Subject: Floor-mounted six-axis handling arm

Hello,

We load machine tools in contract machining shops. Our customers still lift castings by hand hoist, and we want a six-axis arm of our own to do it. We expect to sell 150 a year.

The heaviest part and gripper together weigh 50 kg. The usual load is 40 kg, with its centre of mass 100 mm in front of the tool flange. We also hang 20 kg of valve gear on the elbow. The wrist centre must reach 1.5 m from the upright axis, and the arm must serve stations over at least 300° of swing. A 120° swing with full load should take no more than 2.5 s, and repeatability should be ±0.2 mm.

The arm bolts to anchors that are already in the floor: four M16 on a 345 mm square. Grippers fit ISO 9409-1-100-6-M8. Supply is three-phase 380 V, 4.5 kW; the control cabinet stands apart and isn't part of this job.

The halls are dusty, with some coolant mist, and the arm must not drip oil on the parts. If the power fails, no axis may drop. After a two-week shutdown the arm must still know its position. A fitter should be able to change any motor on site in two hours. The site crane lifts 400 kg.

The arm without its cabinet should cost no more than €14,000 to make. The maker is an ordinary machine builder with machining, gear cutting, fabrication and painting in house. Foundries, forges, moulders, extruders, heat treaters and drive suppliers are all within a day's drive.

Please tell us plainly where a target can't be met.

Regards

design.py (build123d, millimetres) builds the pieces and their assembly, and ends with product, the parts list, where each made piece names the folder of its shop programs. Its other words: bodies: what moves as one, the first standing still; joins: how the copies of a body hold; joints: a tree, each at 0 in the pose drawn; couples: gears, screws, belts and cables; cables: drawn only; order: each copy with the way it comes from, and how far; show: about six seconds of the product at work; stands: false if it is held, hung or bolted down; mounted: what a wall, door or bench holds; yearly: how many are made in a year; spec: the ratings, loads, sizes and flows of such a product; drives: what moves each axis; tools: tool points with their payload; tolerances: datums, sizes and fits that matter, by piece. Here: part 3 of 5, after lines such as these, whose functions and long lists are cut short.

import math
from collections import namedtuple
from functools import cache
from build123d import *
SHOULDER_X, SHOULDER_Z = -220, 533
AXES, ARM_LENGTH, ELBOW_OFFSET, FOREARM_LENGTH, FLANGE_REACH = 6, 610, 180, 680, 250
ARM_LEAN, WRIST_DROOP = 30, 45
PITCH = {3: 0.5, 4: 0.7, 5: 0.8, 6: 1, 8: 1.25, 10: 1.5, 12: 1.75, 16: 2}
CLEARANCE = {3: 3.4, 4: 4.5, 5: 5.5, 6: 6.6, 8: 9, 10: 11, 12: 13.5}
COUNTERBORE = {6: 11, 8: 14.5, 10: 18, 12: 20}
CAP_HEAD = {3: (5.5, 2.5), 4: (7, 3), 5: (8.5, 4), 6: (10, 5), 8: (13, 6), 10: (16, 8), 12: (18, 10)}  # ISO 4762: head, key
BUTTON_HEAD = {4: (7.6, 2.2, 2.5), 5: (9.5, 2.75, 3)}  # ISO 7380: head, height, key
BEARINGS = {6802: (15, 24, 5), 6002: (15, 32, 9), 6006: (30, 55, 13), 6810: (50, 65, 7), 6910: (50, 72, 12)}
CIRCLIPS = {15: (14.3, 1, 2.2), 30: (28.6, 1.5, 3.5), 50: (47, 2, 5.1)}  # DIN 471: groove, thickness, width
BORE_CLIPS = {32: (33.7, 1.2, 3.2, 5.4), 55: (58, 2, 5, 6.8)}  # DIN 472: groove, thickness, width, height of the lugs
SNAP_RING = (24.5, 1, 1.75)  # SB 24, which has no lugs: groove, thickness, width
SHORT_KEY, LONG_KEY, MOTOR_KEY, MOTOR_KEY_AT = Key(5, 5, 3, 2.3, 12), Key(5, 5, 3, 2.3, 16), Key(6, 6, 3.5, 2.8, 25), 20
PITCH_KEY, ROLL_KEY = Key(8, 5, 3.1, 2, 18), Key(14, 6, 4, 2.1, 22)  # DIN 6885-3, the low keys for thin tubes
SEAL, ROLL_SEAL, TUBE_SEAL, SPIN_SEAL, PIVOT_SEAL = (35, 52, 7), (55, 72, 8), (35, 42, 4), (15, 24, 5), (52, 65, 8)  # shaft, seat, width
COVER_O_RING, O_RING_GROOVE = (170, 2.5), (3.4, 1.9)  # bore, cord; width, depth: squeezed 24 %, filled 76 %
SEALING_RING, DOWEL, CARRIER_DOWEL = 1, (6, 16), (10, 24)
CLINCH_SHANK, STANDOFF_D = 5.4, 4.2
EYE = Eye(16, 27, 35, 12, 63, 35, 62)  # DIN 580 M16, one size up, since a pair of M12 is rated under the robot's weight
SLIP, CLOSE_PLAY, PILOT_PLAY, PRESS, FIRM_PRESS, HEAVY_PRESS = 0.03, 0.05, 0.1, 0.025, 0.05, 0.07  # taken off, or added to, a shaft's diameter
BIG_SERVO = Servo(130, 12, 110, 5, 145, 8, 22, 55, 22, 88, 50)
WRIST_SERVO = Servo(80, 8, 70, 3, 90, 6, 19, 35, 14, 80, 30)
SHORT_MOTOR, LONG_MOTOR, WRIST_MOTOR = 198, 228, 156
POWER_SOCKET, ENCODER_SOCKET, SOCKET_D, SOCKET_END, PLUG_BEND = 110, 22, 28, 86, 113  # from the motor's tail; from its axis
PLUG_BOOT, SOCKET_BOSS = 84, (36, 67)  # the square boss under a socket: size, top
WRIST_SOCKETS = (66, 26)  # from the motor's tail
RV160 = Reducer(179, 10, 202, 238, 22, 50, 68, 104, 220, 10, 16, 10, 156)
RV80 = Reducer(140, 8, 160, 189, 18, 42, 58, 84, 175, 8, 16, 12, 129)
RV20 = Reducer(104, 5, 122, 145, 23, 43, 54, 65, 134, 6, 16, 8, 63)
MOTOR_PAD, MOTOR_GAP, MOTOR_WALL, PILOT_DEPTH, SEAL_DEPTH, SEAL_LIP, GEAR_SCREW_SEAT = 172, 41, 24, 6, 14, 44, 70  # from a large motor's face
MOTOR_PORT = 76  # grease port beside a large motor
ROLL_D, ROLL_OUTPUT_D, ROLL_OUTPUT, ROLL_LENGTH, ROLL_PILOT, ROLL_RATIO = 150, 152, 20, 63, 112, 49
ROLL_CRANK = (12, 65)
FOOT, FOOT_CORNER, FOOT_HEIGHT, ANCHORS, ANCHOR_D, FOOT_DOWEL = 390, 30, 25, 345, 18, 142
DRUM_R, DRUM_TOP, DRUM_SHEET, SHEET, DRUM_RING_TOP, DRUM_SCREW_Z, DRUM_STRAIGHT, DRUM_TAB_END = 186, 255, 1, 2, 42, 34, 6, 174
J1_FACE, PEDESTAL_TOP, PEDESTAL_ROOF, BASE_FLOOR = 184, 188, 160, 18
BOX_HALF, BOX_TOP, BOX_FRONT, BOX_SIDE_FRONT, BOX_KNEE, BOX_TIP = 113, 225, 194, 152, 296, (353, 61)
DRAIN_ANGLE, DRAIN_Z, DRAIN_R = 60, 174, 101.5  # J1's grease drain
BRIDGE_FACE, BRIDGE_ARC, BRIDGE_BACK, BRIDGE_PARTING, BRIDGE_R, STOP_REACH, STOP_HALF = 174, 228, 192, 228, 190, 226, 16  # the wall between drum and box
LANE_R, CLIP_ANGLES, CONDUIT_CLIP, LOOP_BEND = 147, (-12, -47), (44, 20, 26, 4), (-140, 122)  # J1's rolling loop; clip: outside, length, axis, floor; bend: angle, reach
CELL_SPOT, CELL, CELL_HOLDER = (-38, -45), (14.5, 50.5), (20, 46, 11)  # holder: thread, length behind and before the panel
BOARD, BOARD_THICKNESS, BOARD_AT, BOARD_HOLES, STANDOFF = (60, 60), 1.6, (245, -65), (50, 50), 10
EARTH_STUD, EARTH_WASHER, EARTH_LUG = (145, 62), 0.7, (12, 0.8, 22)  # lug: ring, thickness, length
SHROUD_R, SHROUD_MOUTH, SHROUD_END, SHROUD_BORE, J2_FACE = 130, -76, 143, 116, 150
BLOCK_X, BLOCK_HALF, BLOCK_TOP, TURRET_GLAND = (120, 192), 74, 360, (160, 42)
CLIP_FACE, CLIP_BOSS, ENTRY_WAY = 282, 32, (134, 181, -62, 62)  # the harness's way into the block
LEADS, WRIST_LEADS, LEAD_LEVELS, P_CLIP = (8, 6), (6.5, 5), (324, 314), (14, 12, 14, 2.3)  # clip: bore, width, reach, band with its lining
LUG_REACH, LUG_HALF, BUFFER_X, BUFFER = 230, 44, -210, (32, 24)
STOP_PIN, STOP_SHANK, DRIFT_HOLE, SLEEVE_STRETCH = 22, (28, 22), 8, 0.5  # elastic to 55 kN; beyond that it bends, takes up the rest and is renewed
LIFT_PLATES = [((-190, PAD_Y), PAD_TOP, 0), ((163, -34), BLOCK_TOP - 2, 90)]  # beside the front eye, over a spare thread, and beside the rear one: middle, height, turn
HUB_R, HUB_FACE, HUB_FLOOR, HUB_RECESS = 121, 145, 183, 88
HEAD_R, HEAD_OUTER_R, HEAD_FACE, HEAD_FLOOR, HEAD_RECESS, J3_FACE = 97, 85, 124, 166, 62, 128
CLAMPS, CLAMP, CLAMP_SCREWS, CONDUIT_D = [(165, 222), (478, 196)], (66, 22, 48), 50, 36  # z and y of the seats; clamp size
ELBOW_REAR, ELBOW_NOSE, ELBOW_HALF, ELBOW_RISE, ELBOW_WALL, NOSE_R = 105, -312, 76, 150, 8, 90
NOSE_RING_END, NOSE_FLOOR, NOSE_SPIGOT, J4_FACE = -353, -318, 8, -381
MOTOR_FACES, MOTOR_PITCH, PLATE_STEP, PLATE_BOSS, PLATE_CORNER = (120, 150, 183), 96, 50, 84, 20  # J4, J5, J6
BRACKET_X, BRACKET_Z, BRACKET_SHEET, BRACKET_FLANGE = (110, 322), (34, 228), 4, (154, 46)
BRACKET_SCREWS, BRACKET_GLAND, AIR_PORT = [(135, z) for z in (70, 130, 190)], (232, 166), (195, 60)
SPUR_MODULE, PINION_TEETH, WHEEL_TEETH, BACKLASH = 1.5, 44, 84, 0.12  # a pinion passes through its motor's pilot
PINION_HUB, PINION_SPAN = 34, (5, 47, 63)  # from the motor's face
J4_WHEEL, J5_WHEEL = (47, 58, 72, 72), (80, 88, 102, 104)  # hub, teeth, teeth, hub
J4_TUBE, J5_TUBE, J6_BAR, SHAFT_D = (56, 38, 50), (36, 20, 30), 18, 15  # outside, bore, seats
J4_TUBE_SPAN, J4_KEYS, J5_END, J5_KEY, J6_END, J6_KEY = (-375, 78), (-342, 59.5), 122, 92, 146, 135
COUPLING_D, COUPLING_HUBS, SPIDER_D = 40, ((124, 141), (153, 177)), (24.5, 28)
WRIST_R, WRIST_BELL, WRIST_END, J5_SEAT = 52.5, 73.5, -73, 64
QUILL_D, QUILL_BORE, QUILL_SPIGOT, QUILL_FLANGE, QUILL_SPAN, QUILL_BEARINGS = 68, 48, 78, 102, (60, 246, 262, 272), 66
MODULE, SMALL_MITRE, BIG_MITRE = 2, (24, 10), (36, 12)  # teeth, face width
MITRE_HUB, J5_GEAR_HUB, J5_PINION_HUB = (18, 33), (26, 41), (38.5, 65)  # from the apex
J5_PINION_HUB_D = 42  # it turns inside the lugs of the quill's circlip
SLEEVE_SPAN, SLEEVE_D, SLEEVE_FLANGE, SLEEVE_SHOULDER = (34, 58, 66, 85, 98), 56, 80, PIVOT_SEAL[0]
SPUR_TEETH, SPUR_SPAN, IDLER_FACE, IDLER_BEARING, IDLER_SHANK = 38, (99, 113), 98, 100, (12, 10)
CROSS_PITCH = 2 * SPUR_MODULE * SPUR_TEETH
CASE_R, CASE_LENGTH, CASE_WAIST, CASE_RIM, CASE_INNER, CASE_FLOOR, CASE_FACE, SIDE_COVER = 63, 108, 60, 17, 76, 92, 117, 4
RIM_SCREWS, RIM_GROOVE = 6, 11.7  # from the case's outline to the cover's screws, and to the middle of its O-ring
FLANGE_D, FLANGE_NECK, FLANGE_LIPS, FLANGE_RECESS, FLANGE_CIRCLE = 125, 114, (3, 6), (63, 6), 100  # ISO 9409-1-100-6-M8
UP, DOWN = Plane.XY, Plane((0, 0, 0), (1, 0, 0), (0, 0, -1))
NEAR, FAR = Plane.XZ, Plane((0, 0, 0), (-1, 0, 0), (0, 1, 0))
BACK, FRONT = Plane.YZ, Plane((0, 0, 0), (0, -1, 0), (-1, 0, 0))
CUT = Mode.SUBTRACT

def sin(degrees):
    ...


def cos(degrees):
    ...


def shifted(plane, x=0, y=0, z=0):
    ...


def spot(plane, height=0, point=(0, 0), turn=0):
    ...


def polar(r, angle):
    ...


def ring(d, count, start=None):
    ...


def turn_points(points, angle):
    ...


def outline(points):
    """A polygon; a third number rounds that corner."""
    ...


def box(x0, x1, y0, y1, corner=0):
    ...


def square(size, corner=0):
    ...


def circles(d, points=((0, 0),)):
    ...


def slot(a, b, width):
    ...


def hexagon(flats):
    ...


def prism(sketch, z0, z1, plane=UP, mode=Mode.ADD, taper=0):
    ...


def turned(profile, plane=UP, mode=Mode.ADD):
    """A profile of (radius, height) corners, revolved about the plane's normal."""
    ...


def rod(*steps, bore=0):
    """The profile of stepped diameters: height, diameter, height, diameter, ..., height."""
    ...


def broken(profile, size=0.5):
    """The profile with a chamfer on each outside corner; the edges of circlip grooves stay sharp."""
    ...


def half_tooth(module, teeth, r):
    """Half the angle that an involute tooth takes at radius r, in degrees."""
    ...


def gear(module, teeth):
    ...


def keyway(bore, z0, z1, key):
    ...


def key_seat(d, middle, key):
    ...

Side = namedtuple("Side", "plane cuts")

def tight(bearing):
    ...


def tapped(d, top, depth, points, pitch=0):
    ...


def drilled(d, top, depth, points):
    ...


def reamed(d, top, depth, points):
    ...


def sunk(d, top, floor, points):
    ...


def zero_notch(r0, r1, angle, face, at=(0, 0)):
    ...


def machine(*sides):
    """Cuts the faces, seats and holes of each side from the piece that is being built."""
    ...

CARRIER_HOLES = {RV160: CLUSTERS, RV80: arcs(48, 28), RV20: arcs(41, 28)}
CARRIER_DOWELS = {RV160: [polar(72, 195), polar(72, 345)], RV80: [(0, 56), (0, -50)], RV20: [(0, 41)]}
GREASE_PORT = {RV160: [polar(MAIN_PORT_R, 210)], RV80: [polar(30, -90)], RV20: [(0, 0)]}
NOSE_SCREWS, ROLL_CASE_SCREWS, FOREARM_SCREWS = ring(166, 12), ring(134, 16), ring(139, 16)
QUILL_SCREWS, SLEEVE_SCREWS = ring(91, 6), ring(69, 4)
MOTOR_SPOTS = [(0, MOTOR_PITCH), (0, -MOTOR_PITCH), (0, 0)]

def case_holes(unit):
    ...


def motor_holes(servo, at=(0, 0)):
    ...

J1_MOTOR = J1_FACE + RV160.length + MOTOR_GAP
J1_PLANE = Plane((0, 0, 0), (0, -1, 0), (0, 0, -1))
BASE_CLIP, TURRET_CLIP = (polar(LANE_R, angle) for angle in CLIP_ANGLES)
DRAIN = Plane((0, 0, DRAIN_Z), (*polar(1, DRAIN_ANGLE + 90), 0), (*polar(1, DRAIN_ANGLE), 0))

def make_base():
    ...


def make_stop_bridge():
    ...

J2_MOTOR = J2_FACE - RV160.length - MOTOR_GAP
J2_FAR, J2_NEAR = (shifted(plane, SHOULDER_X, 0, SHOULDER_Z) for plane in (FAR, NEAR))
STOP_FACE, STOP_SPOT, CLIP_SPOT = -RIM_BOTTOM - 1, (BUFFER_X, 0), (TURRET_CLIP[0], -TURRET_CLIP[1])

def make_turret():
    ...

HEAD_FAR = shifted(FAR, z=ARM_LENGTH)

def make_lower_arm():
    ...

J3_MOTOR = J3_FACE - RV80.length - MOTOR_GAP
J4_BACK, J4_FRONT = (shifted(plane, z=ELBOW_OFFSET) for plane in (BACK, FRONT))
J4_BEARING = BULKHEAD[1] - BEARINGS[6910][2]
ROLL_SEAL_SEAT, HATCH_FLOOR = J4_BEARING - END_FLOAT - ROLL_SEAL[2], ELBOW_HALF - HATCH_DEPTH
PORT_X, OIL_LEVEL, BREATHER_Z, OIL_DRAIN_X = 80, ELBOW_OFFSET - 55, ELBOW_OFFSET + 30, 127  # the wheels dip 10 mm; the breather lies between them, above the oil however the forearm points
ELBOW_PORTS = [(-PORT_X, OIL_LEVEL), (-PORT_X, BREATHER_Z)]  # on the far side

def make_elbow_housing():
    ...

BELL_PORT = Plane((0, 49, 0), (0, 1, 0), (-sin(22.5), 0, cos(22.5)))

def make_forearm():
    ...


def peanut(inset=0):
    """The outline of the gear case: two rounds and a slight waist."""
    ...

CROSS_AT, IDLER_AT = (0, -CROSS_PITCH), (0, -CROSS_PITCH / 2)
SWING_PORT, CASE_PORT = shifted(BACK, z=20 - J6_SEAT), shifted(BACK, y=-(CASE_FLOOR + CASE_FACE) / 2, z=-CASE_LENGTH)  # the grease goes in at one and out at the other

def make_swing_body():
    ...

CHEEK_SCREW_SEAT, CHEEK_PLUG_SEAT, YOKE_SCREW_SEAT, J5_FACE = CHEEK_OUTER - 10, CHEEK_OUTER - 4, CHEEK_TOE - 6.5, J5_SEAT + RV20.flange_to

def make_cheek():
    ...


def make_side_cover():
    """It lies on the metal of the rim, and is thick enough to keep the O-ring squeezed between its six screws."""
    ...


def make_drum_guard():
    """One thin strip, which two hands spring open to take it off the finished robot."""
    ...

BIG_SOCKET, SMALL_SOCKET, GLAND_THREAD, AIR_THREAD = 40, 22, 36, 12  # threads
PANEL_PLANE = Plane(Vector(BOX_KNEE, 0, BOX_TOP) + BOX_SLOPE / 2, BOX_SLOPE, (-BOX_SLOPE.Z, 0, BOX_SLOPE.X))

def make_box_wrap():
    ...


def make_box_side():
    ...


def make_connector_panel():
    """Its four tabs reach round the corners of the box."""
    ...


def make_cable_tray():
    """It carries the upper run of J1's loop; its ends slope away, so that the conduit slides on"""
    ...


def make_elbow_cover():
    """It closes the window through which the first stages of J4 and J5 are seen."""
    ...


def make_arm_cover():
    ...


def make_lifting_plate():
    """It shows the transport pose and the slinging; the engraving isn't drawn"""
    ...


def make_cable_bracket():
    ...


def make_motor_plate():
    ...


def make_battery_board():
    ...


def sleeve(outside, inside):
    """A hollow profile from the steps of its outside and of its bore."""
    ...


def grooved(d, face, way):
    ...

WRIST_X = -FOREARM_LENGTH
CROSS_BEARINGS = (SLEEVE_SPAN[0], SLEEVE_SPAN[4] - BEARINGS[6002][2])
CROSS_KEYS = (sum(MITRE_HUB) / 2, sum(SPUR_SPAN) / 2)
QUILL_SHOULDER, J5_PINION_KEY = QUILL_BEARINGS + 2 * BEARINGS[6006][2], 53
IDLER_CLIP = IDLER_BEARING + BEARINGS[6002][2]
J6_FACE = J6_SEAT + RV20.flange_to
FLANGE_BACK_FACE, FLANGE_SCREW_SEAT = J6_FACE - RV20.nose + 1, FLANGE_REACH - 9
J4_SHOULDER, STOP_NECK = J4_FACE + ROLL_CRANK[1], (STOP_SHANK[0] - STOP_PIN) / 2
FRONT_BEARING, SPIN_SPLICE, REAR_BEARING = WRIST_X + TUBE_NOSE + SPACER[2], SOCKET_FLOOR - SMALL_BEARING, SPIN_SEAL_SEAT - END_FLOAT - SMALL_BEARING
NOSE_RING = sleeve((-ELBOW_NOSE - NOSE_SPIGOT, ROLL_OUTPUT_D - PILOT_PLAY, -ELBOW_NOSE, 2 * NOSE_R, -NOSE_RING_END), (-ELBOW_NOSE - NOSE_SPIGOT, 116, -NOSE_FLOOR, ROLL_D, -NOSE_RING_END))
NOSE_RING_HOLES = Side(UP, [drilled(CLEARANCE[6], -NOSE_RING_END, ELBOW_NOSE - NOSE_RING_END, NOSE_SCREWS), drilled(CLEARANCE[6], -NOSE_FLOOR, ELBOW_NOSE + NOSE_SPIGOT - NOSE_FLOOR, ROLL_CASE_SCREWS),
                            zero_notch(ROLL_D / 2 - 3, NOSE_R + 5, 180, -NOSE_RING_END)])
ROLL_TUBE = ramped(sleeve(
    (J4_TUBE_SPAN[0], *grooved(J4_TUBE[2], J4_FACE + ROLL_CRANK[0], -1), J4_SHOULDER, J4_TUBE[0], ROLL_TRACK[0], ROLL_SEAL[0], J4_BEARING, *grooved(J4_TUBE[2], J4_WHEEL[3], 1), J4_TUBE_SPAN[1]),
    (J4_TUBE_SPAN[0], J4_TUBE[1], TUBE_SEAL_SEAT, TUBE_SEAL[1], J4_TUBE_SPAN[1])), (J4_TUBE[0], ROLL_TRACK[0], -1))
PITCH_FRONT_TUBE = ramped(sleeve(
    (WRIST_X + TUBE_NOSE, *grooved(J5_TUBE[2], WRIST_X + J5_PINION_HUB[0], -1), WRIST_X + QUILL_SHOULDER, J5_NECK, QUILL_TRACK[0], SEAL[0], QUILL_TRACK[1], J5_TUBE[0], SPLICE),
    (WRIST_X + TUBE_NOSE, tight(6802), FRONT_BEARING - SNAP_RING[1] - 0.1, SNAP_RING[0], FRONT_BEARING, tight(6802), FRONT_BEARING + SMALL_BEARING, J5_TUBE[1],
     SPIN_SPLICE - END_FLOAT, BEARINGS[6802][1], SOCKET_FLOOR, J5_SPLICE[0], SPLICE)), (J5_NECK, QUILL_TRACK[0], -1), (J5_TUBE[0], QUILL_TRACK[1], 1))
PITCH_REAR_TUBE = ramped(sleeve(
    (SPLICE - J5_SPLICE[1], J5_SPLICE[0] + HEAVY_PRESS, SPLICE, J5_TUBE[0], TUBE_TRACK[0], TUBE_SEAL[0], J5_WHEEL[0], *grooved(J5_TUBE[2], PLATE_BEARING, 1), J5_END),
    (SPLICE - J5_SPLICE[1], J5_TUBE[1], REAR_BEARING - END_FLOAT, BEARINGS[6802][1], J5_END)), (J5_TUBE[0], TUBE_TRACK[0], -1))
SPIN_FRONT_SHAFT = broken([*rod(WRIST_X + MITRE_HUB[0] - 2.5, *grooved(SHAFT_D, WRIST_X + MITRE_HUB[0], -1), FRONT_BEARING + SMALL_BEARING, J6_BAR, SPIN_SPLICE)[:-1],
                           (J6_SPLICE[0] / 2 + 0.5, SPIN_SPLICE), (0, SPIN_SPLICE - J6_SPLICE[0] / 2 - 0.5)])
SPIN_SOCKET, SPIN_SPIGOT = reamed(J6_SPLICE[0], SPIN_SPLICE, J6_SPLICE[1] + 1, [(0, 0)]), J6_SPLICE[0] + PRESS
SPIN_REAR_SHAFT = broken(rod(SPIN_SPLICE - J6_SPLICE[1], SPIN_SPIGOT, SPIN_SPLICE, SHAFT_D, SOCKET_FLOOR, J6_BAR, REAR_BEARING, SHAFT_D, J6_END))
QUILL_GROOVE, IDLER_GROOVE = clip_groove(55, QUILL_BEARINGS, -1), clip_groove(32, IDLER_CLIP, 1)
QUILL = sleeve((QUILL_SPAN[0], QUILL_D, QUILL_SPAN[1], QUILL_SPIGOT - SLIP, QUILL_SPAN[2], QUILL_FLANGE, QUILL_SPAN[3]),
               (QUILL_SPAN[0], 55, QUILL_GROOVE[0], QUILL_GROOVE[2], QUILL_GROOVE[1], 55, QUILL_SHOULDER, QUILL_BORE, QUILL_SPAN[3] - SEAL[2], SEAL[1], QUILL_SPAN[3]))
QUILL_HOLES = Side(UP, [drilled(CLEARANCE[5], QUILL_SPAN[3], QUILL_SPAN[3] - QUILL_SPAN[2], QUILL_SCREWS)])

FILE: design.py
CROSS_SLEEVE = sleeve((SLEEVE_SPAN[0], SLEEVE_D - SLIP, SLEEVE_SPAN[1], SLEEVE_FLANGE, SLEEVE_SPAN[2], SLEEVE_SHOULDER, SLEEVE_SPAN[3], *grooved(50, SLEEVE_SPAN[3] + BEARINGS[6810][2], 1), SLEEVE_SPAN[4]),
                      (SLEEVE_SPAN[0], tight(6002), CROSS_BEARINGS[0] + BEARINGS[6002][2], 28, CROSS_BEARINGS[1], tight(6002), SLEEVE_SPAN[4]))
SLEEVE_HOLES = Side(UP, [drilled(CLEARANCE[5], SLEEVE_SPAN[2], SLEEVE_SPAN[2] - SLEEVE_SPAN[1], SLEEVE_SCREWS)])
CROSS_SHAFT = broken(rod(MITRE_HUB[0] - 2.5, *grooved(SHAFT_D, MITRE_HUB[0], -1), CROSS_BEARINGS[0] + BEARINGS[6002][2], 18, CROSS_BEARINGS[1], *grooved(SHAFT_D, SPUR_SPAN[1], 1), SPUR_SPAN[1] + 2.5))
IDLER_PIN = broken(rod(CASE_FLOOR - 1 - IDLER_SHANK[1], IDLER_SHANK[0] + PRESS, CASE_FLOOR - 1, 20, IDLER_BEARING, *grooved(SHAFT_D, IDLER_CLIP, 1), IDLER_CLIP + 3.5,
                       12, CASE_FACE - 0.5))  # the side cover keeps it from walking out
STOP_PIN_PROFILE = broken([*rod(-STOP_SHANK[1], STOP_SHANK[0] + FIRM_PRESS, 0)[:-1], *rod(STOP_NECK, STOP_PIN, STOP_NECK + BUFFER[1])[1:]], 1)
TOOL_FLANGE = broken([(0, J6_FACE), (RV20.boss / 2, J6_FACE), (RV20.boss / 2, FLANGE_BACK_FACE),
                      *rod(FLANGE_BACK_FACE, FLANGE_D - 1, FLANGE_BACK_FACE + FLANGE_LIPS[0], FLANGE_NECK, FLANGE_REACH - FLANGE_LIPS[1], FLANGE_D, FLANGE_REACH)[1:-1],
                      (FLANGE_RECESS[0] / 2, FLANGE_REACH), (FLANGE_RECESS[0] / 2, FLANGE_REACH - FLANGE_RECESS[1]), (0, FLANGE_REACH - FLANGE_RECESS[1])])
TOOL_FLANGE_HOLES = Side(UP, [  # ISO 9409-1-100-6-M8
    drilled(CLEARANCE[8], FLANGE_REACH, FLANGE_REACH - J6_FACE, CARRIER_HOLES[RV20]), sunk(COUNTERBORE[8], FLANGE_REACH, FLANGE_SCREW_SEAT, CARRIER_HOLES[RV20]),
    tapped(8, FLANGE_REACH, 14, ring(FLANGE_CIRCLE, 6, 14)), reamed(8, FLANGE_REACH, 10, [polar(FLANGE_CIRCLE / 2, 104)]),
    reamed(DOWEL[0], FLANGE_REACH, FLANGE_REACH - J6_FACE + 1, CARRIER_DOWELS[RV20]), zero_notch(FLANGE_D / 2 - 2, FLANGE_D / 2 + 5, 0, FLANGE_REACH)])

Gear = namedtuple("Gear", "module teeth span bore blank")


def gear_blank(module, teeth, span, hub, bore):
    """Span: where the hub starts, the teeth start, the teeth end and the hub ends."""
    steps = [span[0], *([hub, span[1]] if span[1] > span[0] else []), module * (teeth + 2), span[2], *([hub, span[3]] if span[3] > span[2] else [])]
    inside = bore if isinstance(bore, tuple) else (span[0], bore, span[3])
    return Gear(module, teeth, span, max(inside[1::2][-1], inside[1]), sleeve(steps, inside))


PINION = gear_blank(SPUR_MODULE, PINION_TEETH, (*PINION_SPAN, PINION_SPAN[2]), PINION_HUB, WRIST_SERVO.shaft)
ROLL_WHEEL = gear_blank(SPUR_MODULE, WHEEL_TEETH, J4_WHEEL, 70, J4_TUBE[2])
PITCH_WHEEL = gear_blank(SPUR_MODULE, WHEEL_TEETH, J5_WHEEL, 46, J5_TUBE[2])
SPUR = gear_blank(SPUR_MODULE, SPUR_TEETH, (SPUR_SPAN[0], *SPUR_SPAN, SPUR_SPAN[1]), 0, SHAFT_D)
IDLER = gear_blank(SPUR_MODULE, SPUR_TEETH, (IDLER_FACE, IDLER_FACE, *SPUR.span[2:]), 0, (IDLER_FACE, 28, IDLER_BEARING, 32, IDLER_GROOVE[0], IDLER_GROOVE[2], IDLER_GROOVE[1], 32, SPUR_SPAN[1]))


def cut_teeth(g):
    with BuildSketch() as gaps:
        Circle(g.module * (g.teeth / 2 + 3))
        add(gear(g.module, g.teeth), mode=CUT)
    prism(gaps.sketch, g.span[1], g.span[2], mode=CUT)


def keyed_gear(g, key):
    with BuildPart() as wheel:
        turned(g.blank)
        cut_teeth(g)
        keyway(g.bore, g.span[0], g.span[3], key)
    return wheel.part


def make_pinion():
    return keyed_gear(PINION, MOTOR_KEY)


def make_roll_wheel():
    return keyed_gear(ROLL_WHEEL, ROLL_KEY)


def make_pitch_wheel():
    return keyed_gear(PITCH_WHEEL, PITCH_KEY)


def make_spur_gear():
    return keyed_gear(SPUR, SHORT_KEY)


def make_idler_gear():
    with BuildPart() as idler:
        turned(IDLER.blank)
        cut_teeth(IDLER)
    return idler.part


# Key seats: shaft diameter, middle, key
ROLL_TUBE_KEYS = [(J4_TUBE[2], z, ROLL_KEY) for z in J4_KEYS]
PITCH_FRONT_KEYS, PITCH_REAR_KEYS = [(J5_TUBE[2], WRIST_X + J5_PINION_KEY, PITCH_KEY)], [(J5_TUBE[2], J5_KEY, PITCH_KEY)]
SPIN_FRONT_KEYS, SPIN_REAR_KEYS = [(SHAFT_D, WRIST_X + CROSS_KEYS[0], SHORT_KEY)], [(SHAFT_D, J6_KEY, LONG_KEY)]
CROSS_SHAFT_KEYS = [(SHAFT_D, z, SHORT_KEY) for z in CROSS_KEYS]


def keyed_shaft(profile, keys, *sides):
    with BuildPart() as shaft:
        turned(profile)
        for side in sides:
            machine(side)
        for key in keys:
            key_seat(*key)
    return shaft.part


def make_roll_tube():
    return keyed_shaft(ROLL_TUBE, ROLL_TUBE_KEYS)


def make_pitch_front_tube():
    return keyed_shaft(PITCH_FRONT_TUBE, PITCH_FRONT_KEYS)


def make_pitch_rear_tube():
    return keyed_shaft(PITCH_REAR_TUBE, PITCH_REAR_KEYS)


def make_spin_front_shaft():
    return keyed_shaft(SPIN_FRONT_SHAFT, SPIN_FRONT_KEYS, Side(UP, [SPIN_SOCKET]))


def make_spin_rear_shaft():
    return keyed_shaft(SPIN_REAR_SHAFT, SPIN_REAR_KEYS)


def make_cross_shaft():
    return keyed_shaft(CROSS_SHAFT, CROSS_SHAFT_KEYS)


def make_idler_pin():
    with BuildPart() as pin:
        turned(IDLER_PIN)
    return pin.part


def make_stop_pin():
    """Its shank lies below z = 0."""
    with BuildPart() as pin:
        turned(STOP_PIN_PROFILE)
    return pin.part


def make_nose_ring():
    with BuildPart() as nose:
        turned(NOSE_RING)
        machine(NOSE_RING_HOLES)
    return nose.part


def make_quill():
    with BuildPart() as quill:
        turned(QUILL)
        machine(QUILL_HOLES)
    return quill.part


def make_cross_sleeve():
    with BuildPart() as housing:
        turned(CROSS_SLEEVE)
        machine(SLEEVE_HOLES)
    return housing.part


def make_tool_flange():
    with BuildPart() as flange:
        turned(TOOL_FLANGE)
        machine(TOOL_FLANGE_HOLES)
    return flange.part


# ================================================================ bought: reducers, with the output face at z = 0
# Discs, pins and main bearings are drawn as the steps on which case and carrier run
CARRIER_THREAD = 24


def o_ring_seat(unit):
    return -(unit.flange_to + unit.spigot_to) / 2


def race(unit):
    """Heights and diameters at which carrier and case run on each other: main bearing, discs, main bearing."""
    a, b = -unit.nose, -unit.length + unit.nose
    return (b, unit.boss - 4, b + (a - b) * 0.3, unit.boss + 4, a - (a - b) * 0.3, unit.boss, a)


def make_reducer_case(unit):
    ring_at, tail, spigot = o_ring_seat(unit), -unit.length + unit.nose, unit.spigot - (CLOSE_PLAY if unit is RV20 else PILOT_PLAY)
    with BuildPart() as case:
        turned(sleeve((tail, unit.spigot - 12, -unit.spigot_to, spigot, ring_at - 1.7, unit.spigot - 4.2, ring_at + 1.7, spigot, -unit.flange_to,
                       unit.flange, -unit.flange_from, unit.spigot, -unit.nose), [v + 0.2 * (k % 2) + 0.1 * ((k == 4) - (k == 2)) for k, v in enumerate(race(unit))]))
        prism(circles(CLEARANCE[unit.screw], case_holes(unit)), -unit.flange_to, -unit.flange_from, mode=CUT)
    return case.part


def make_reducer_carrier(unit):
    bore = (-unit.length, 30.2, -45.1, 38.2, -24.9, 30.2, -12) if unit is RV20 else (-unit.length, 38, -unit.length + 26, 26, -6)
    d, length = DOWEL if unit is RV20 else CARRIER_DOWEL
    with BuildPart() as carrier:
        turned(broken(rod(-unit.length, *race(unit)[1:-2], unit.boss - PILOT_PLAY, 0)))
        turned(rod(*bore[:-1], 1) if unit is not RV20 else rod(*bore), mode=CUT)
        machine(Side(UP, [tapped(unit.carrier_screw, 0, CARRIER_THREAD, CARRIER_HOLES[unit]), drilled(6, 0, 12, GREASE_PORT[unit]), reamed(d, 0, length / 2 + 2, CARRIER_DOWELS[unit])]))
    return carrier.part


def make_o_ring(unit):
    with BuildPart() as seal:
        with Locations((0, 0, o_ring_seat(unit))):
            Torus(unit.spigot / 2 - 2.1 + 1.325, 1.325)
    return seal.part


def make_input_gear(unit):
    """From the motor's face; its teeth lie inside the reducer."""
    tip, shaft = MOTOR_GAP + unit.length - 12, BIG_SERVO.shaft_length
    with BuildPart() as stem:
        turned(sleeve((PILOT_DEPTH, SEAL[0], shaft + 8, 24, tip), (PILOT_DEPTH, BIG_SERVO.shaft, shaft, CLEARANCE[6], GEAR_SCREW_SEAT, 12, tip)))
        keyway(BIG_SERVO.shaft, PILOT_DEPTH, shaft - 10, MOTOR_KEY)
    return stem.part


def make_wrist_crank(hub, face):
    """The input of a wrist reducer, with its eccentrics, from the apex of its mitre gear."""
    with BuildPart() as crank:
        turned(broken(rod(hub[0] - 2.5, *grooved(SHAFT_D, hub[0], -1), hub[1], 30, face - 45, 38, face - 25, 30, face - 16)))
        key_seat(SHAFT_D, sum(hub) / 2, SHORT_KEY)
    return crank.part


def make_roll_case():
    with BuildPart() as case:
        turned(sleeve((-ROLL_LENGTH, ROLL_D - PILOT_PLAY, -ROLL_OUTPUT - 1), (-ROLL_LENGTH, 110.2, -50.1, 120.2, -33.9, 114.2, -ROLL_OUTPUT - 1)))
        machine(Side(DOWN, [tapped(6, ROLL_LENGTH, 14, ROLL_CASE_SCREWS)]))
    return case.part


def make_roll_carrier():
    with BuildPart() as carrier:
        turned(sleeve((-ROLL_LENGTH + 1, 110, -50, 120, -34, 114, -ROLL_OUTPUT, ROLL_OUTPUT_D, 0, ROLL_PILOT - PILOT_PLAY, 4), (-ROLL_LENGTH + 1, 68.2, -45.1, 74.2, -29.9, 68.2, 4)))
        machine(Side(UP, [tapped(6, 0, 15, FOREARM_SCREWS)]))
    return carrier.part


def make_roll_crank():
    with BuildPart() as crank:
        turned(sleeve((-ROLL_CRANK[1], 68, -45, 74, -30, 68, -ROLL_CRANK[0]), (-ROLL_CRANK[1], J4_TUBE[2], -ROLL_CRANK[0])))
        keyway(J4_TUBE[2], -ROLL_CRANK[1], -ROLL_CRANK[0], ROLL_KEY)
    return crank.part


# ================================================================ bought: servos, with the flange's face at z = 0 and the sockets toward -y
# Windings, magnets, brake and encoder are plain rings
def servo_section(servo, inset=0, fins=False):
    half, relief = servo.frame / 2 - inset, CAP_HEAD[servo.screw][0] / 2 + 2.5
    corner = servo.circle / 2 * cos(45) - relief
    with BuildSketch() as sketch:
        add(square(2 * half))
        for angle in range(0, 360, 90):
            add(outline(turn_points([(corner, corner, relief), (half + 5, corner), (half + 5, half + 5), (corner, half + 5)], angle)), mode=CUT)
        fillet(sketch.vertices().filter_by(lambda v: max(abs(v.X), abs(v.Y)) > half - 0.01), 2.5)
        if fins:
            for angle in range(0, 360, 90):
                for k in range(-4, 5):
                    add(outline(turn_points([(half - 5, 8 * k - 2), (half + 1, 8 * k - 2), (half + 1, 8 * k + 2), (half - 5, 8 * k + 2)], angle)), mode=CUT)
    return sketch.sketch


def servo_joint(servo, length):
    """Where the frame ends and the rear shield begins."""
    return -length + servo.cap_length + servo.shield


def servo_socket(servo, length, from_tail, start):
    if servo is BIG_SERVO:
        plane, (size, top) = shifted(NEAR, z=from_tail - length), SOCKET_BOSS
        prism(square(size, 3), start, top, plane)
        turned(rod(top, SOCKET_D, SOCKET_END), plane)
    else:
        prism(box(-4, 4, -7, 7, 1), start, servo.frame / 2 + 5, shifted(NEAR, z=from_tail - length))


def make_servo_frame(servo, length):
    end, bore = servo_joint(servo, length), 0.28 * servo.frame
    with BuildPart() as frame:
        prism(square(servo.frame), -servo.flange, 0)
        prism(circles(servo.circle + 3 * servo.screw - 3), -servo.flange, 0, mode=Mode.INTERSECT)
        turned(broken(rod(0, servo.pilot - (PILOT_PLAY if servo is BIG_SERVO else SLIP), servo.pilot_height)))
        prism(servo_section(servo, 2 * (servo is BIG_SERVO), servo is BIG_SERVO), end, -servo.flange)
        servo_socket(servo, length, POWER_SOCKET if servo is BIG_SERVO else WRIST_SOCKETS[0], servo.frame / 2 - 9)
        turned(rod(end, 0.7 * servo.frame, end + 24, 2 * bore + 1, -servo.flange - 6, servo.shaft + 6.2, servo.pilot_height), mode=CUT)
        prism(circles(CLEARANCE[servo.screw], motor_holes(servo)), -servo.flange, 0, mode=CUT)
    return frame.part


def make_servo_cap(servo, length):
    end = servo_joint(servo, length)
    with BuildPart() as cap:
        if servo is BIG_SERVO:
            prism(square(servo.cap, 12), -length, end - servo.shield)
            fillet(cap.edges().group_by(Axis.Z)[0], 4)
            prism(servo_section(servo), end - servo.shield, end)
        else:
            prism(servo_section(servo), -length, end)
        servo_socket(servo, length, ENCODER_SOCKET if servo is BIG_SERVO else WRIST_SOCKETS[1], servo.cap / 2 - 4)
        turned(rod(-length + 4, 0.8 * servo.cap, end - servo.shield, servo.shaft + 0.2, end), mode=CUT)
    return cap.part


def make_servo_rotor(servo, length):
    end, collar = servo_joint(servo, length), PILOT_DEPTH if servo is BIG_SERVO else PINION_SPAN[0]
    with BuildPart() as rotor:
        turned(broken(rod(end - servo.shield - 12, 10, end - servo.shield + 1, servo.shaft, end + 26, 0.56 * servo.frame, -servo.flange - 7, servo.shaft + 6, collar, servo.shaft, servo.shaft_length)))
        key_seat(servo.shaft, MOTOR_KEY_AT, MOTOR_KEY)
        machine(Side(UP, [tapped(6, servo.shaft_length, 19, [(0, 0)])]))
    return rotor.part


def make_servo_brake(servo, length):
    end = servo_joint(servo, length)
    with BuildPart() as brake:  # magnet body, armature, lined disc and end plate
        turned(rod(end, 0.7 * servo.frame, end + 14, 0.64 * servo.frame, end + 18, 0.55 * servo.frame, end + 21, 0.64 * servo.frame, end + 24, bore=servo.shaft + 0.2))
    return brake.part


def make_servo_encoder(servo, length):
    face = servo_joint(servo, length) - servo.shield
    with BuildPart() as encoder:
        turned(rod(face - 20, 42, face - 4, 48, face))
        turned(rod(face - 13, 10.2, face), mode=CUT)
    return encoder.part


def make_elbow_plug():
    """Its nut screws onto a socket that ends at z = 0; the cable leaves along x."""
    rise = PLUG_BEND - SOCKET_END
    with BuildPart() as plug:
        with BuildLine(NEAR) as path:
            FilletPolyline((0, 0), (0, rise), (36, rise), radius=17)
        sweep(circles(31), path.line)
        turned(broken(rod(-12, 37, 4, 34, 9), 1))
        turned(broken(rod(20, 34, 28, 26, 37, 32, 48, 17, PLUG_BOOT - 14, 14, PLUG_BOOT), 1), shifted(BACK, z=rise))
        prism(box(-7, 7, -20, 20, 3), 38, 47, shifted(BACK, z=rise))
        turned(rod(-12, SOCKET_D, 0), mode=CUT)
    return plug.part


def make_wrist_plug():
    with BuildPart() as plug:
        prism(box(-7, 7, -11, 11, 2), 0, 11)
        chamfer(plug.edges().group_by(Axis.Z)[-1], 1.2)
        prism(box(-4 + PRESS, 4 - PRESS, -7 + PRESS, 7 - PRESS, 1), 0, 5, mode=CUT)
    return plug.part


# ================================================================ bought: gears, bearings and seals
def make_mitre(size, hub, hub_d, bore, key=SHORT_KEY):
    """A straight mitre gear about z, with its apex at the origin."""
    teeth, width = size
    r = MODULE * teeth / 2
    small, virtual = 1 - width * cos(45) / r, teeth / cos(45)

    def on_cone(height, scale=1.0):
        return (scale * (r + height * cos(45)), scale * (r - height * cos(45)))

    def gap(scale):
        corners = []
        for side, heights in ((1, (-1.25, -0.5, 0.25, 1.15)), (-1, (1.15, 0.25, -0.5, -1.25))):
            for h in heights:
                rho = MODULE * (virtual / 2 + h)
                along, across = polar(rho, side * (180 / virtual - half_tooth(MODULE, virtual, rho) + 0.04))
                x, z = on_cone(along - MODULE * virtual / 2, scale)
                corners.append((x, scale * across, z))
        return Face(Wire.make_polygon(corners))

    front, back = on_cone(-1.5 * MODULE, small), on_cone(-2 * MODULE)
    recess = [(front[0] - 4, front[1]), (front[0] - 4, hub[0])] if hub[0] > front[1] else [(hub_d / 2, front[1]), (hub_d / 2, hub[0])]
    web = min(back[1] + 4 * (hub[0] > front[1] + 1), hub[1])
    with BuildPart() as mitre:
        turned([(bore / 2, hub[0]), *recess[::-1], front, on_cone(MODULE, small), on_cone(MODULE), back, *([(back[0] - 4, web)] if web > back[1] else []),
                (hub_d / 2, web), (hub_d / 2, hub[1]), (bore / 2, hub[1])])
        cutter = loft([gap(small - 0.06), gap(1.08)], ruled=True, mode=Mode.PRIVATE)
        with PolarLocations(0, teeth, 180 / teeth):
            add(cutter, mode=CUT)
        keyway(bore, hub[0], hub[1], key)
    return mitre.part


def raceway(number, play=0):
    """The band in which the balls run, and by which the rings hold each other."""
    bore, outside, width = BEARINGS[number]
    return rod(0.3 * width + play, bore + 0.5 * (outside - bore), 0.7 * width - play, bore=bore + 0.2 * (outside - bore) + 2 * play)


def make_inner_ring(number):
    bore, outside, width = BEARINGS[number]
    with BuildPart() as inner:
        turned(broken(rod(0, bore + 0.32 * (outside - bore), width, bore=bore), 0.3))
        turned(raceway(number), mode=CUT)
    return inner.part


def make_outer_ring(number):
    """With its balls and cage, drawn as one ring"""
    bore, outside, width = BEARINGS[number]
    inside, land = bore + 0.32 * (outside - bore) + 0.6, outside - 0.25 * (outside - bore)
    with BuildPart() as outer:
        turned(broken(rod(0, outside, width)[1:-1] + rod(0, land, 0.4, inside, width - 0.4, land, width)[-2:0:-1], 0.3))
        turned(raceway(number, 0.03))
    return outer.part


def make_shaft_seal(size):
    """Its open side, toward +z, faces the grease or oil."""
    bore, outside, width = size
    lip, rim = bore / 2 + 0.18 * (outside - bore), outside / 2 - 0.12 * (outside - bore)
    with BuildPart() as seal:
        turned([(bore / 2, 0), (outside / 2, 0), (outside / 2, width), (rim, width), (rim, 0.3 * width), (lip, 0.3 * width), (lip, 0.85 * width), (bore / 2, 0.85 * width)])
    return seal.part


def make_cover_o_ring():
    """As it lies in its groove, on z = 0"""
    cord = COVER_O_RING[1]
    path = Pos(0, 0, cord / 2) * peanut(RIM_GROOVE).wire()
    with BuildPart() as seal:
        sweep(Plane(path @ 0, z_dir=path % 0) * circles(cord), path)
    return seal.part


def jaws(start):
    """Three claws of a jaw coupling."""
    with BuildSketch() as sketch:
        for angle in range(start, 360, 120):
            add(outline([(0, 0), polar(COUPLING_D, angle - 18), polar(COUPLING_D, angle + 18)]))
        Circle(COUPLING_D / 2 - 0.75, mode=Mode.INTERSECT)
        Circle(SPIDER_D[1] / 2, mode=CUT)
    return sketch.sketch


def make_coupling_hub(side):
    """Side 0 sits on the spin shaft, side 1 on the motor."""
    (start, end), bore, key = COUPLING_HUBS[side], (SHAFT_D, WRIST_SERVO.shaft)[side], (LONG_KEY, MOTOR_KEY)[side]
    with BuildPart() as hub:
        turned(sleeve((start, COUPLING_D, end), (start, bore, end)))
        prism(jaws(60 * side), COUPLING_HUBS[0][1] + side, COUPLING_HUBS[1][0] - 1 + side)
        keyway(bore, start, end, key)
        prism(circles(5, [(0, (start + end) / 2)]), 0, COUPLING_D, FRONT, CUT)
    return hub.part


def make_coupling_spider():
    with BuildPart() as spider:
        turned(rod(COUPLING_HUBS[0][1], COUPLING_D - 2, COUPLING_HUBS[1][0], bore=SPIDER_D[0]))
        for start in (0, 60):
            prism(jaws(start), COUPLING_HUBS[0][1], COUPLING_HUBS[1][0], mode=CUT)
    return spider.part


def make_circlip(d):
    floor, thickness, width = CIRCLIPS[d]
    with BuildPart() as clip:
        prism(circles(floor + 1.6 * width, [(0, 0.2 * width)]), 0, thickness)
        prism(box(-5, 5, -floor / 2 - width - 1, 0, 1), 0, thickness)
        prism(circles(floor), 0, thickness, mode=CUT)
        prism(box(-1.6, 1.6, -d, 0), 0, thickness, mode=CUT)
        prism(circles(1.7, [(side * 3.3, -floor / 2 - width / 2) for side in (1, -1)]), 0, thickness, mode=CUT)
    return clip.part


def make_bore_clip(d):
    floor, thickness, width, lug = BORE_CLIPS[d]
    eye = (floor - lug) / 2
    with BuildPart() as clip:
        prism(circles(floor), 0, thickness)
        prism(circles(floor - 1.6 * width, [(0, -0.2 * width)]), 0, thickness, mode=CUT)
        prism((circles(floor) - circles(floor - 2 * lug)) & box(-3 - lug, 3 + lug, -d, 0), 0, thickness)
        prism(box(-3, 3, -d, 0), 0, thickness, mode=CUT)
        prism(circles(2.5, [polar(eye, side * math.degrees((3 + lug / 2) / eye) - 90) for side in (1, -1)]), 0, thickness, mode=CUT)
    return clip.part


def make_snap_ring():
    floor, thickness, width = SNAP_RING
    with BuildPart() as clip:
        turned(rod(0, floor, thickness, bore=floor - 2 * width))
        prism(box(-3, 3, -floor, 0), 0, thickness, mode=CUT)
    return clip.part


def make_washer(bore, outside, thickness):
    with BuildPart() as washer:
        turned(rod(0, outside, thickness, bore=bore))
    return washer.part


def make_key(size):
    half = (size.length - size.width) / 2
    with BuildPart() as key:
        prism(slot((-half, 0), (half, 0), size.width), 0, size.height)
    return key.part


# ================================================================ bought: fasteners and fittings
def make_cap_screw(d, length):
    head, key = CAP_HEAD[d]
    with BuildPart() as screw:
        turned([(0, -length), (d / 2 - 0.5, -length), (d / 2, 0.5 - length), (d / 2, 0), (head / 2, 0), (head / 2, 0.9 * d), (head / 2 - 0.1 * d, d), (0, d)])
        prism(hexagon(key), 0.45 * d, d, mode=CUT)
    return screw.part


def make_button_screw(d, length):
    head, height, key = BUTTON_HEAD[d]
    with BuildPart() as screw:
        turned([(0, -length), (d / 2 - 0.5, -length), (d / 2, 0.5 - length), (d / 2, 0), (head / 2, 0), (head / 2, 0.3 * height, 0.6), (0.25 * head, height), (0, height)])
        prism(hexagon(key), 0.3 * height, height, mode=CUT)
    return screw.part


def make_set_screw(d, length):
    with BuildPart() as screw:
        turned(broken(rod(-length, d, 0), 0.6))
        prism(hexagon(d / 2), -0.5 * d, 0, mode=CUT)
    return screw.part


def make_dowel(d, length):
    with BuildPart() as dowel:
        turned(broken(rod(0, d, length), 0.1 * d))
    return dowel.part


def make_grease_plug():
    with BuildPart() as plug:
        turned(broken(rod(-8, 10, 0, 14, 3), 0.4))
        prism(hexagon(5), -2, 3, mode=CUT)
    return plug.part


def make_breather():
    """Its ball and spring lie under the cap and aren't drawn"""
    with BuildPart() as valve:
        prism(hexagon(14), 0, 5)
        turned(broken(rod(-8, 10, 0, 9, 6, 13, 11), 0.4))
        turned(rod(-8, 4, 4), mode=CUT)
    return valve.part


def make_eye_bolt():
    r, tip, wire = EYE.thread / 2, PITCH[EYE.thread] / 2, (EYE.outside - EYE.inside) / 2
    with BuildPart() as eye:
        with Locations(spot(NEAR, 0, (0, EYE.height - EYE.outside / 2))):
            Torus((EYE.outside - wire) / 2, wire / 2)
        split(bisect_by=UP)
        turned([(0, -EYE.shank), (r - tip, -EYE.shank), (r, tip - EYE.shank), (r, 0), (EYE.collar / 2, 0), (EYE.collar / 2, EYE.collar_height / 2), (wire / 2 + 3, EYE.collar_height), (0, EYE.collar_height)])
    return eye.part


def make_buffer():
    with BuildPart() as buffer:
        turned(broken(rod(0, BUFFER[0], BUFFER[1], bore=STOP_PIN - SLEEVE_STRETCH), 1))
    return buffer.part


def make_lock_nut(d, flats, height):
    with BuildPart() as nut:
        prism(hexagon(flats), 0, height)
        prism(circles(d), 0, height, mode=CUT)
    return nut.part


def make_socket(d):
    with BuildPart() as socket:
        turned(broken(rod(-12, d, 0, d + 12, 3, d, 19)))
    return socket.part


def make_cable_plug(d):
    """Coupling nut, hood, cable clamp and boot, in proportion to the thread."""
    with BuildPart() as plug:
        turned([(d / 2, 0), *[(r * d, z * d) for r, z in ((0.64, 0), (0.64, 0.5), (0.58, 0.5), (0.58, 0.7), (0.38, 1.55), (0.38, 1.65), (0.45, 1.65), (0.45, 1.9), (0.25, 1.9), (0.25, 2.8), (0, 2.8))], (0, 15), (d / 2, 15)])
        prism(box(-0.16 * d, 0.16 * d, -0.55 * d, 0.55 * d, 2), 1.68 * d, 1.87 * d)
    return plug.part


def make_conduit_gland():
    with BuildPart() as gland:
        prism(hexagon(42), 0, 6)
        turned(rod(-11, GLAND_THREAD, 0, 41, 24))
        turned(rod(-11, 30, 4, CONDUIT_D + 0.5, 24), mode=CUT)
    return gland.part


def make_conduit_clamp():
    width, length, height = CLAMP
    with BuildPart() as clamp:
        prism(box(-width / 2, width / 2, 0, height, 3), -length / 2, length / 2, NEAR)
        prism(circles(CONDUIT_D + 0.5, [(0, height / 2)]), -length, length, NEAR, CUT)
        prism(circles(CLEARANCE[6], [(side * CLAMP_SCREWS / 2, 0) for side in (1, -1)]), 0, height, mode=CUT)
        prism(circles(COUNTERBORE[6], [(side * CLAMP_SCREWS / 2, 0) for side in (1, -1)]), height - 8, height, mode=CUT)
    return clamp.part


def make_conduit_clip():
    """Its screw stands on z and is reached through the lid; the conduit runs along x."""
    d, length, axis, floor = CONDUIT_CLIP
    with BuildPart() as clip:
        prism(circles(d, [(0, axis)]), -length / 2, length / 2, BACK)
        prism(square(length), 0, axis)
        prism(circles(CONDUIT_D + 0.5, [(0, axis)]), -length, length, BACK, CUT)
        turned(rod(0, CLEARANCE[5], floor, BUTTON_HEAD[5][0] + 1, axis + d), mode=CUT)
    return clip.part


def make_cell_holder():
    """The spring in its floor and the contact at its mouth aren't drawn"""
    d, behind, before = CELL_HOLDER
    with BuildPart() as holder:
        turned(broken(rod(-behind, d, 0, d + 6, 3, d, before)))
        turned(rod(before - CELL[1], CELL[0] + 0.7, before), mode=CUT)
    return holder.part


def make_cell_cap():
    d, _, before = CELL_HOLDER
    with BuildPart() as cap:
        turned(broken(rod(4, d + 6, before + 3), 1))
        turned(rod(4, d, before), mode=CUT)
    return cap.part


def make_cell():
    d, length = CELL
    with BuildPart() as cell:
        turned(broken(rod(0, d, length - 1.5, 5, length)))
    return cell.part

def make_grommet(window, corner, span, lanes, levels):
    """1 mm larger all round than its cored window."""
    y0, y1, z0, z1 = window
    with BuildPart() as grommet:
        prism(box(y0 - 1, y1 + 1, z0 - 1, z1 + 1, corner + 1), *span)
        for d, z in zip(LEADS, levels):
            prism(circles(d + 0.2, [(y, z) for y in lanes]), *span, mode=CUT)
    return grommet.part


def make_p_clip():
    """Its screw stands on z; the leads run along x."""
    bore, width, reach, band = P_CLIP
    with BuildPart() as clip:
        prism(circles(bore + 2 * band, [(reach, bore / 2 + band)]), -width / 2, width / 2, BACK)
        prism(box(-width / 2, width / 2, -width / 2, reach, 2), 0, 1.6)
        prism(circles(bore + 0.2, [(reach, bore / 2 + band)]), -width, width, BACK, CUT)
        prism(circles(5.3), 0, 2, mode=CUT)
    return clip.part


def make_air_fitting():
    with BuildPart() as fitting:
        prism(hexagon(17), 0, 6)
        turned(broken(rod(-14, AIR_THREAD, 0, 12, 72, bore=6)))
        prism(circles(6), 0, 6, mode=CUT)
    return fitting.part


def make_earth_lug():
    """Its wire leaves along -y."""
    d, thickness, length = EARTH_LUG
    with BuildPart() as lug:
        prism(circles(d), 0, thickness)
        prism(box(-2.5, 2.5, -length, 0), 0, thickness)
        turned(rod(length - 9, 6, length, bore=4.4), shifted(NEAR, z=3))
        prism(circles(6.4), 0, thickness, mode=CUT)
    return lug.part


def make_standoff():
    with BuildPart() as standoff:
        turned(rod(0, STANDOFF_D, SHEET + STANDOFF, bore=3))
    return standoff.part


def make_clinch_nut():
    with BuildPart() as nut:
        turned(rod(-0.9, CLINCH_SHANK, 0, 7.9, 2, bore=4))
    return nut.part


# ================================================================ where everything stands
ARM = Pos(SHOULDER_X, 0, SHOULDER_Z) * Rot(0, ARM_LEAN, 0)
ELBOW = Pos(SHOULDER_X + ARM_LENGTH * sin(ARM_LEAN), 0, SHOULDER_Z + ARM_LENGTH * cos(ARM_LEAN))
FORE = ELBOW * Pos(-FOREARM_LENGTH, 0, ELBOW_OFFSET)
SWING = FORE * Rot(0, WRIST_DROOP, 0)
FLIP = Rot(0, 180, 0)


def at(place, height=0, turn=0):
    return place * Pos(0, 0, height) * Rot(0, 0, turn)


def each(place, height, points):
    return [place * Pos(*p, height) for p in points]


def placed(shape, *places):
    return [p * shape for p in places]


J1 = spot(J1_PLANE, -J1_FACE)
J2_CASE, J2_CARRIER = spot(J2_FAR, J2_FACE), ARM * spot(FAR, J2_FACE)
J3_CASE, J3_CARRIER = ELBOW * spot(FAR, J3_FACE), ARM * spot(HEAD_FAR, J3_FACE)
J4 = ELBOW * spot(J4_FRONT, -J4_FACE)
J5_CASE, J5_CARRIER = (frame * spot(FAR, J5_FACE) for frame in (FORE, SWING))
J6 = SWING * spot(DOWN, J6_FACE)
BIG_MOTORS = M1, M2, M3 = [at(case, -unit.length - MOTOR_GAP) for case, unit in ((J1, RV160), (J2_CASE, RV160), (J3_CASE, RV80))]

# The nested shafts; each mitre or spur pair is set a half tooth apart
AXIS = ELBOW * spot(J4_BACK)
SPIN = at(AXIS, 0, 180 / SMALL_MITRE[0])
WRIST_MOTORS = [AXIS * Pos(*p, face) * FLIP * Rot(0, 0, 90) for p, face in zip(MOTOR_SPOTS, MOTOR_FACES)]
WRIST_ROTORS = [*[at(motor, 0, 180 / PINION_TEETH) for motor in WRIST_MOTORS[:2]], at(SPIN, MOTOR_FACES[2]) * Rot(180, 0, 0)]
QUILL_AT = FORE * spot(BACK)
SLEEVES = [FORE * spot(NEAR), SWING * spot(NEAR, 0, CROSS_AT)]
CROSS = [SWING * spot(NEAR), SLEEVES[1]]
IDLER_PLACE = SWING * spot(NEAR, 0, IDLER_AT, 90)
J5_INPUT = FORE * spot(FAR, 0, (0, 0), 180 / BIG_MITRE[0])
J6_INPUT = SWING * spot(DOWN, CROSS_PITCH, (0, 0), 180 / SMALL_MITRE[0])
SMALL_MITRES = [at(SPIN, WRIST_X), *CROSS, J6_INPUT]

# Plugs: motor, its length, and how far the power and the encoder plug are turned on their sockets
BIG_PLUGS = [motor * spot(NEAR, SOCKET_END, (0, from_tail - length), turn) for motor, length, turns in ((M1, SHORT_MOTOR, (-10, 14)), (M2, LONG_MOTOR, (0, 0)), (M3, SHORT_MOTOR, (172, 168)))
             for from_tail, turn in zip((POWER_SOCKET, ENCODER_SOCKET), turns)]
WRIST_PLUGS = [motor * spot(NEAR, WRIST_SERVO.frame / 2, (0, from_tail - WRIST_MOTOR)) for motor in WRIST_MOTORS for from_tail in WRIST_SOCKETS]
PANEL_AT = spot(PANEL_PLANE, SHEET)
CELL_AT, HATCH_AT = PANEL_AT * Pos(*CELL_SPOT), ELBOW * spot(NEAR, HATCH_FLOOR)
GLANDS = [Pos(*TURRET_GLAND, BLOCK_TOP - 2), ELBOW * spot(FAR, ELBOW_HALF + BRACKET_SHEET, (-BRACKET_GLAND[0], BRACKET_GLAND[1]))]
CLAMP_PLACES = [ARM * spot(FAR, y, (0, z)) for z, y in CLAMPS]
AIR_AT = ELBOW * Pos(*AIR_PORT, BRACKET_Z[1])
BOARD_Z = FOOT_HEIGHT + SHEET + STANDOFF
STOP_AT, CLIP_AT = spot(DOWN, STOP_FACE, STOP_SPOT), Pos(0, MOTOR_PORT, J1_MOTOR)
LIFT_PLACES = [spot(UP, z, point, turn) for point, z, turn in LIFT_PLATES]
LOOP_CLIPS = [spot(UP, FOOT_HEIGHT, BASE_CLIP, CLIP_ANGLES[0] + 90), spot(DOWN, -CLIP_FACE, CLIP_SPOT, -CLIP_ANGLES[1] - 90)]  # x points out of the conduit
PORTS = [ARM * spot(FAR, HUB_FLOOR - 1, GREASE_PORT[RV160][0]), ARM * spot(HEAD_FAR, HEAD_FLOOR - 1, GREASE_PORT[RV80][0]), ELBOW * spot(FAR, ELBOW_HALF - 1, ELBOW_PORTS[0]),
         SWING * spot(FAR, CHEEK_PLUG_SEAT), Pos(0, -MOTOR_PORT, J1_MOTOR), spot(J2_NEAR, -J2_MOTOR, (0, MOTOR_PORT)), ELBOW * spot(NEAR, -J3_MOTOR, (0, MOTOR_PORT))]
VENT = ELBOW * spot(FAR, ELBOW_HALF - 1, ELBOW_PORTS[1])
TAPER_PORTS = [FORE * spot(BELL_PORT, WRIST_BELL - 1), SWING * spot(SWING_PORT, WRIST_BELL - 1), spot(DRAIN, DRAIN_R - 2), SWING * spot(CASE_PORT, CASE_R - 1),
               AXIS * spot(NEAR, ELBOW_RISE - 1, (0, OIL_DRAIN_X))]

SMALL_BEARINGS = [at(AXIS, FRONT_BEARING), at(AXIS, REAR_BEARING), at(AXIS, SPIN_SPLICE)]
CROSS_BEARING_PLACES = [*[at(place, z) for place in CROSS for z in CROSS_BEARINGS], at(IDLER_PLACE, IDLER_BEARING)]
TUBE_BEARINGS = [at(QUILL_AT, QUILL_BEARINGS), at(QUILL_AT, QUILL_BEARINGS + BEARINGS[6006][2]), at(AXIS, ELBOW_REAR)]
ROLL_BEARING, SUPPORT_BEARING = at(AXIS, J4_BEARING), at(SLEEVES[0], SLEEVE_SPAN[3])

if __name__ == "__main__":
    assembly = Compound(children=[
        Pos() * make_base(),  # Base-1
        Pos() * make_drum_guard(),  # Drum guard-1
        Pos() * make_stop_bridge(),  # Stop bridge-1
        Pos(0, 0, BRIDGE_PARTING) * make_cable_tray(),  # Cable tray-1
        Pos() * make_box_wrap(),  # Box wrap-1
        *placed(make_box_side(), spot(NEAR, BOX_HALF), spot(NEAR, -BOX_HALF - SHEET)),  # Box side
        Pos() * make_connector_panel(),  # Connector panel-1
        Pos(*BOARD_AT, BOARD_Z) * make_battery_board(),  # Battery board-1
        Pos() * make_turret(),  # Turret-1
        STOP_AT * make_stop_pin(),  # Stop pin-1
        *placed(make_lifting_plate(), *LIFT_PLACES),  # Lifting plate
        ARM * make_lower_arm(),  # Lower arm-1
        ARM * make_arm_cover(),  # Arm cover-1
        ELBOW * make_elbow_housing(),  # Elbow housing-1
        HATCH_AT * make_elbow_cover(),  # Elbow cover-1
        AXIS * make_motor_plate(),  # Motor plate-1
        ELBOW * make_cable_bracket(),  # Cable bracket-1
        ELBOW * spot(J4_FRONT) * make_nose_ring(),  # Nose ring-1
        *placed(make_pinion(), *WRIST_ROTORS[:2]),  # Pinion
        AXIS * make_roll_wheel(),  # Roll wheel-1
        AXIS * make_pitch_wheel(),  # Pitch wheel-1
        AXIS * make_roll_tube(),  # Roll tube-1
        AXIS * make_pitch_front_tube(),  # Pitch front tube-1
        AXIS * make_pitch_rear_tube(),  # Pitch rear tube-1
        SPIN * make_spin_front_shaft(),  # Spin front shaft-1
        SPIN * make_spin_rear_shaft(),  # Spin rear shaft-1
        FORE * make_forearm(),  # Forearm-1
        QUILL_AT * make_quill(),  # Quill-1
        *placed(make_cross_sleeve(), *SLEEVES),  # Cross sleeve
        *placed(make_cross_shaft(), *CROSS),  # Cross shaft
        *placed(make_spur_gear(), *CROSS),  # Spur gear
        IDLER_PLACE * make_idler_gear(),  # Idler gear-1
        IDLER_PLACE * make_idler_pin(),  # Idler pin-1
        SWING * make_swing_body(),  # Swing body-1
        SWING * make_cheek(),  # Cheek-1
        SWING * spot(NEAR, CASE_FACE) * make_side_cover(),  # Side cover-1
        SWING * spot(DOWN) * make_tool_flange(),  # Tool flange-1

        *placed(make_reducer_case(RV160), J1, J2_CASE),  # Main reducer case
        *placed(make_reducer_carrier(RV160), J1, J2_CARRIER),  # Main reducer carrier
        *placed(make_o_ring(RV160), J1, J2_CASE),  # Main reducer O-ring
        *placed(make_input_gear(RV160), M1, M2),  # Main reducer input gear
        J3_CASE * make_reducer_case(RV80),  # Elbow reducer case-1
        J3_CARRIER * make_reducer_carrier(RV80),  # Elbow reducer carrier-1
        J3_CASE * make_o_ring(RV80),  # Elbow reducer O-ring-1
        M3 * make_input_gear(RV80),  # Elbow reducer input gear-1
        J4 * make_roll_case(),  # Roll reducer case-1
        J4 * make_roll_carrier(),  # Roll reducer carrier-1
        at(J4, 0, 180) * make_roll_crank(),  # Roll reducer crank-1
        J5_CASE * make_reducer_case(RV20),  # Pitch reducer case-1
        J5_CARRIER * make_reducer_carrier(RV20),  # Pitch reducer carrier-1
        J5_CASE * make_o_ring(RV20),  # Pitch reducer O-ring-1
        J5_INPUT * make_wrist_crank(J5_GEAR_HUB, J5_FACE),  # Pitch reducer crank-1
        J6 * make_reducer_case(RV20),  # Flange reducer case-1
        J6 * make_reducer_carrier(RV20),  # Flange reducer carrier-1
        J6 * make_o_ring(RV20),  # Flange reducer O-ring-1
        J6_INPUT * make_wrist_crank(MITRE_HUB, J6_FACE - CROSS_PITCH),  # Flange reducer crank-1

        *placed(make_servo_frame(BIG_SERVO, SHORT_MOTOR), M1, M3),  # Short servo frame
        *placed(make_servo_cap(BIG_SERVO, SHORT_MOTOR), M1, M3),  # Short servo cap
        *placed(make_servo_rotor(BIG_SERVO, SHORT_MOTOR), M1, M3),  # Short servo rotor
        *placed(make_servo_brake(BIG_SERVO, SHORT_MOTOR), M1, M3),  # Short servo brake
        *placed(make_servo_encoder(BIG_SERVO, SHORT_MOTOR), M1, M3),  # Short servo encoder
        M2 * make_servo_frame(BIG_SERVO, LONG_MOTOR),  # Long servo frame-1
        M2 * make_servo_cap(BIG_SERVO, LONG_MOTOR),  # Long servo cap-1
        M2 * make_servo_rotor(BIG_SERVO, LONG_MOTOR),  # Long servo rotor-1
        M2 * make_servo_brake(BIG_SERVO, LONG_MOTOR),  # Long servo brake-1
        M2 * make_servo_encoder(BIG_SERVO, LONG_MOTOR),  # Long servo encoder-1
        *placed(make_servo_frame(WRIST_SERVO, WRIST_MOTOR), *WRIST_MOTORS),  # Wrist servo frame
        *placed(make_servo_cap(WRIST_SERVO, WRIST_MOTOR), *WRIST_MOTORS),  # Wrist servo cap
        *placed(make_servo_rotor(WRIST_SERVO, WRIST_MOTOR), *WRIST_ROTORS),  # Wrist servo rotor
        *placed(make_servo_brake(WRIST_SERVO, WRIST_MOTOR), *WRIST_MOTORS),  # Wrist servo brake
        *placed(make_servo_encoder(WRIST_SERVO, WRIST_MOTOR), *WRIST_MOTORS),  # Wrist servo encoder
        *placed(make_elbow_plug(), *BIG_PLUGS),  # Elbow plug
        *placed(make_wrist_plug(), *WRIST_PLUGS),  # Wrist plug

        *placed(make_mitre(SMALL_MITRE, MITRE_HUB, 26, SHAFT_D), *SMALL_MITRES),  # Small mitre gear
        QUILL_AT * make_mitre(BIG_MITRE, J5_PINION_HUB, J5_PINION_HUB_D, J5_TUBE[2], PITCH_KEY),  # Tube mitre gear-1
        J5_INPUT * make_mitre(BIG_MITRE, J5_GEAR_HUB, 26, SHAFT_D),  # Crank mitre gear-1
        SPIN * make_coupling_hub(0),  # Coupling shaft hub-1
        SPIN * make_coupling_hub(1),  # Coupling motor hub-1
        SPIN * make_coupling_spider(),  # Coupling spider-1
        *placed(make_inner_ring(6802), *SMALL_BEARINGS),  # Bearing 6802 inner ring
        *placed(make_outer_ring(6802), *SMALL_BEARINGS),  # Bearing 6802 outer ring
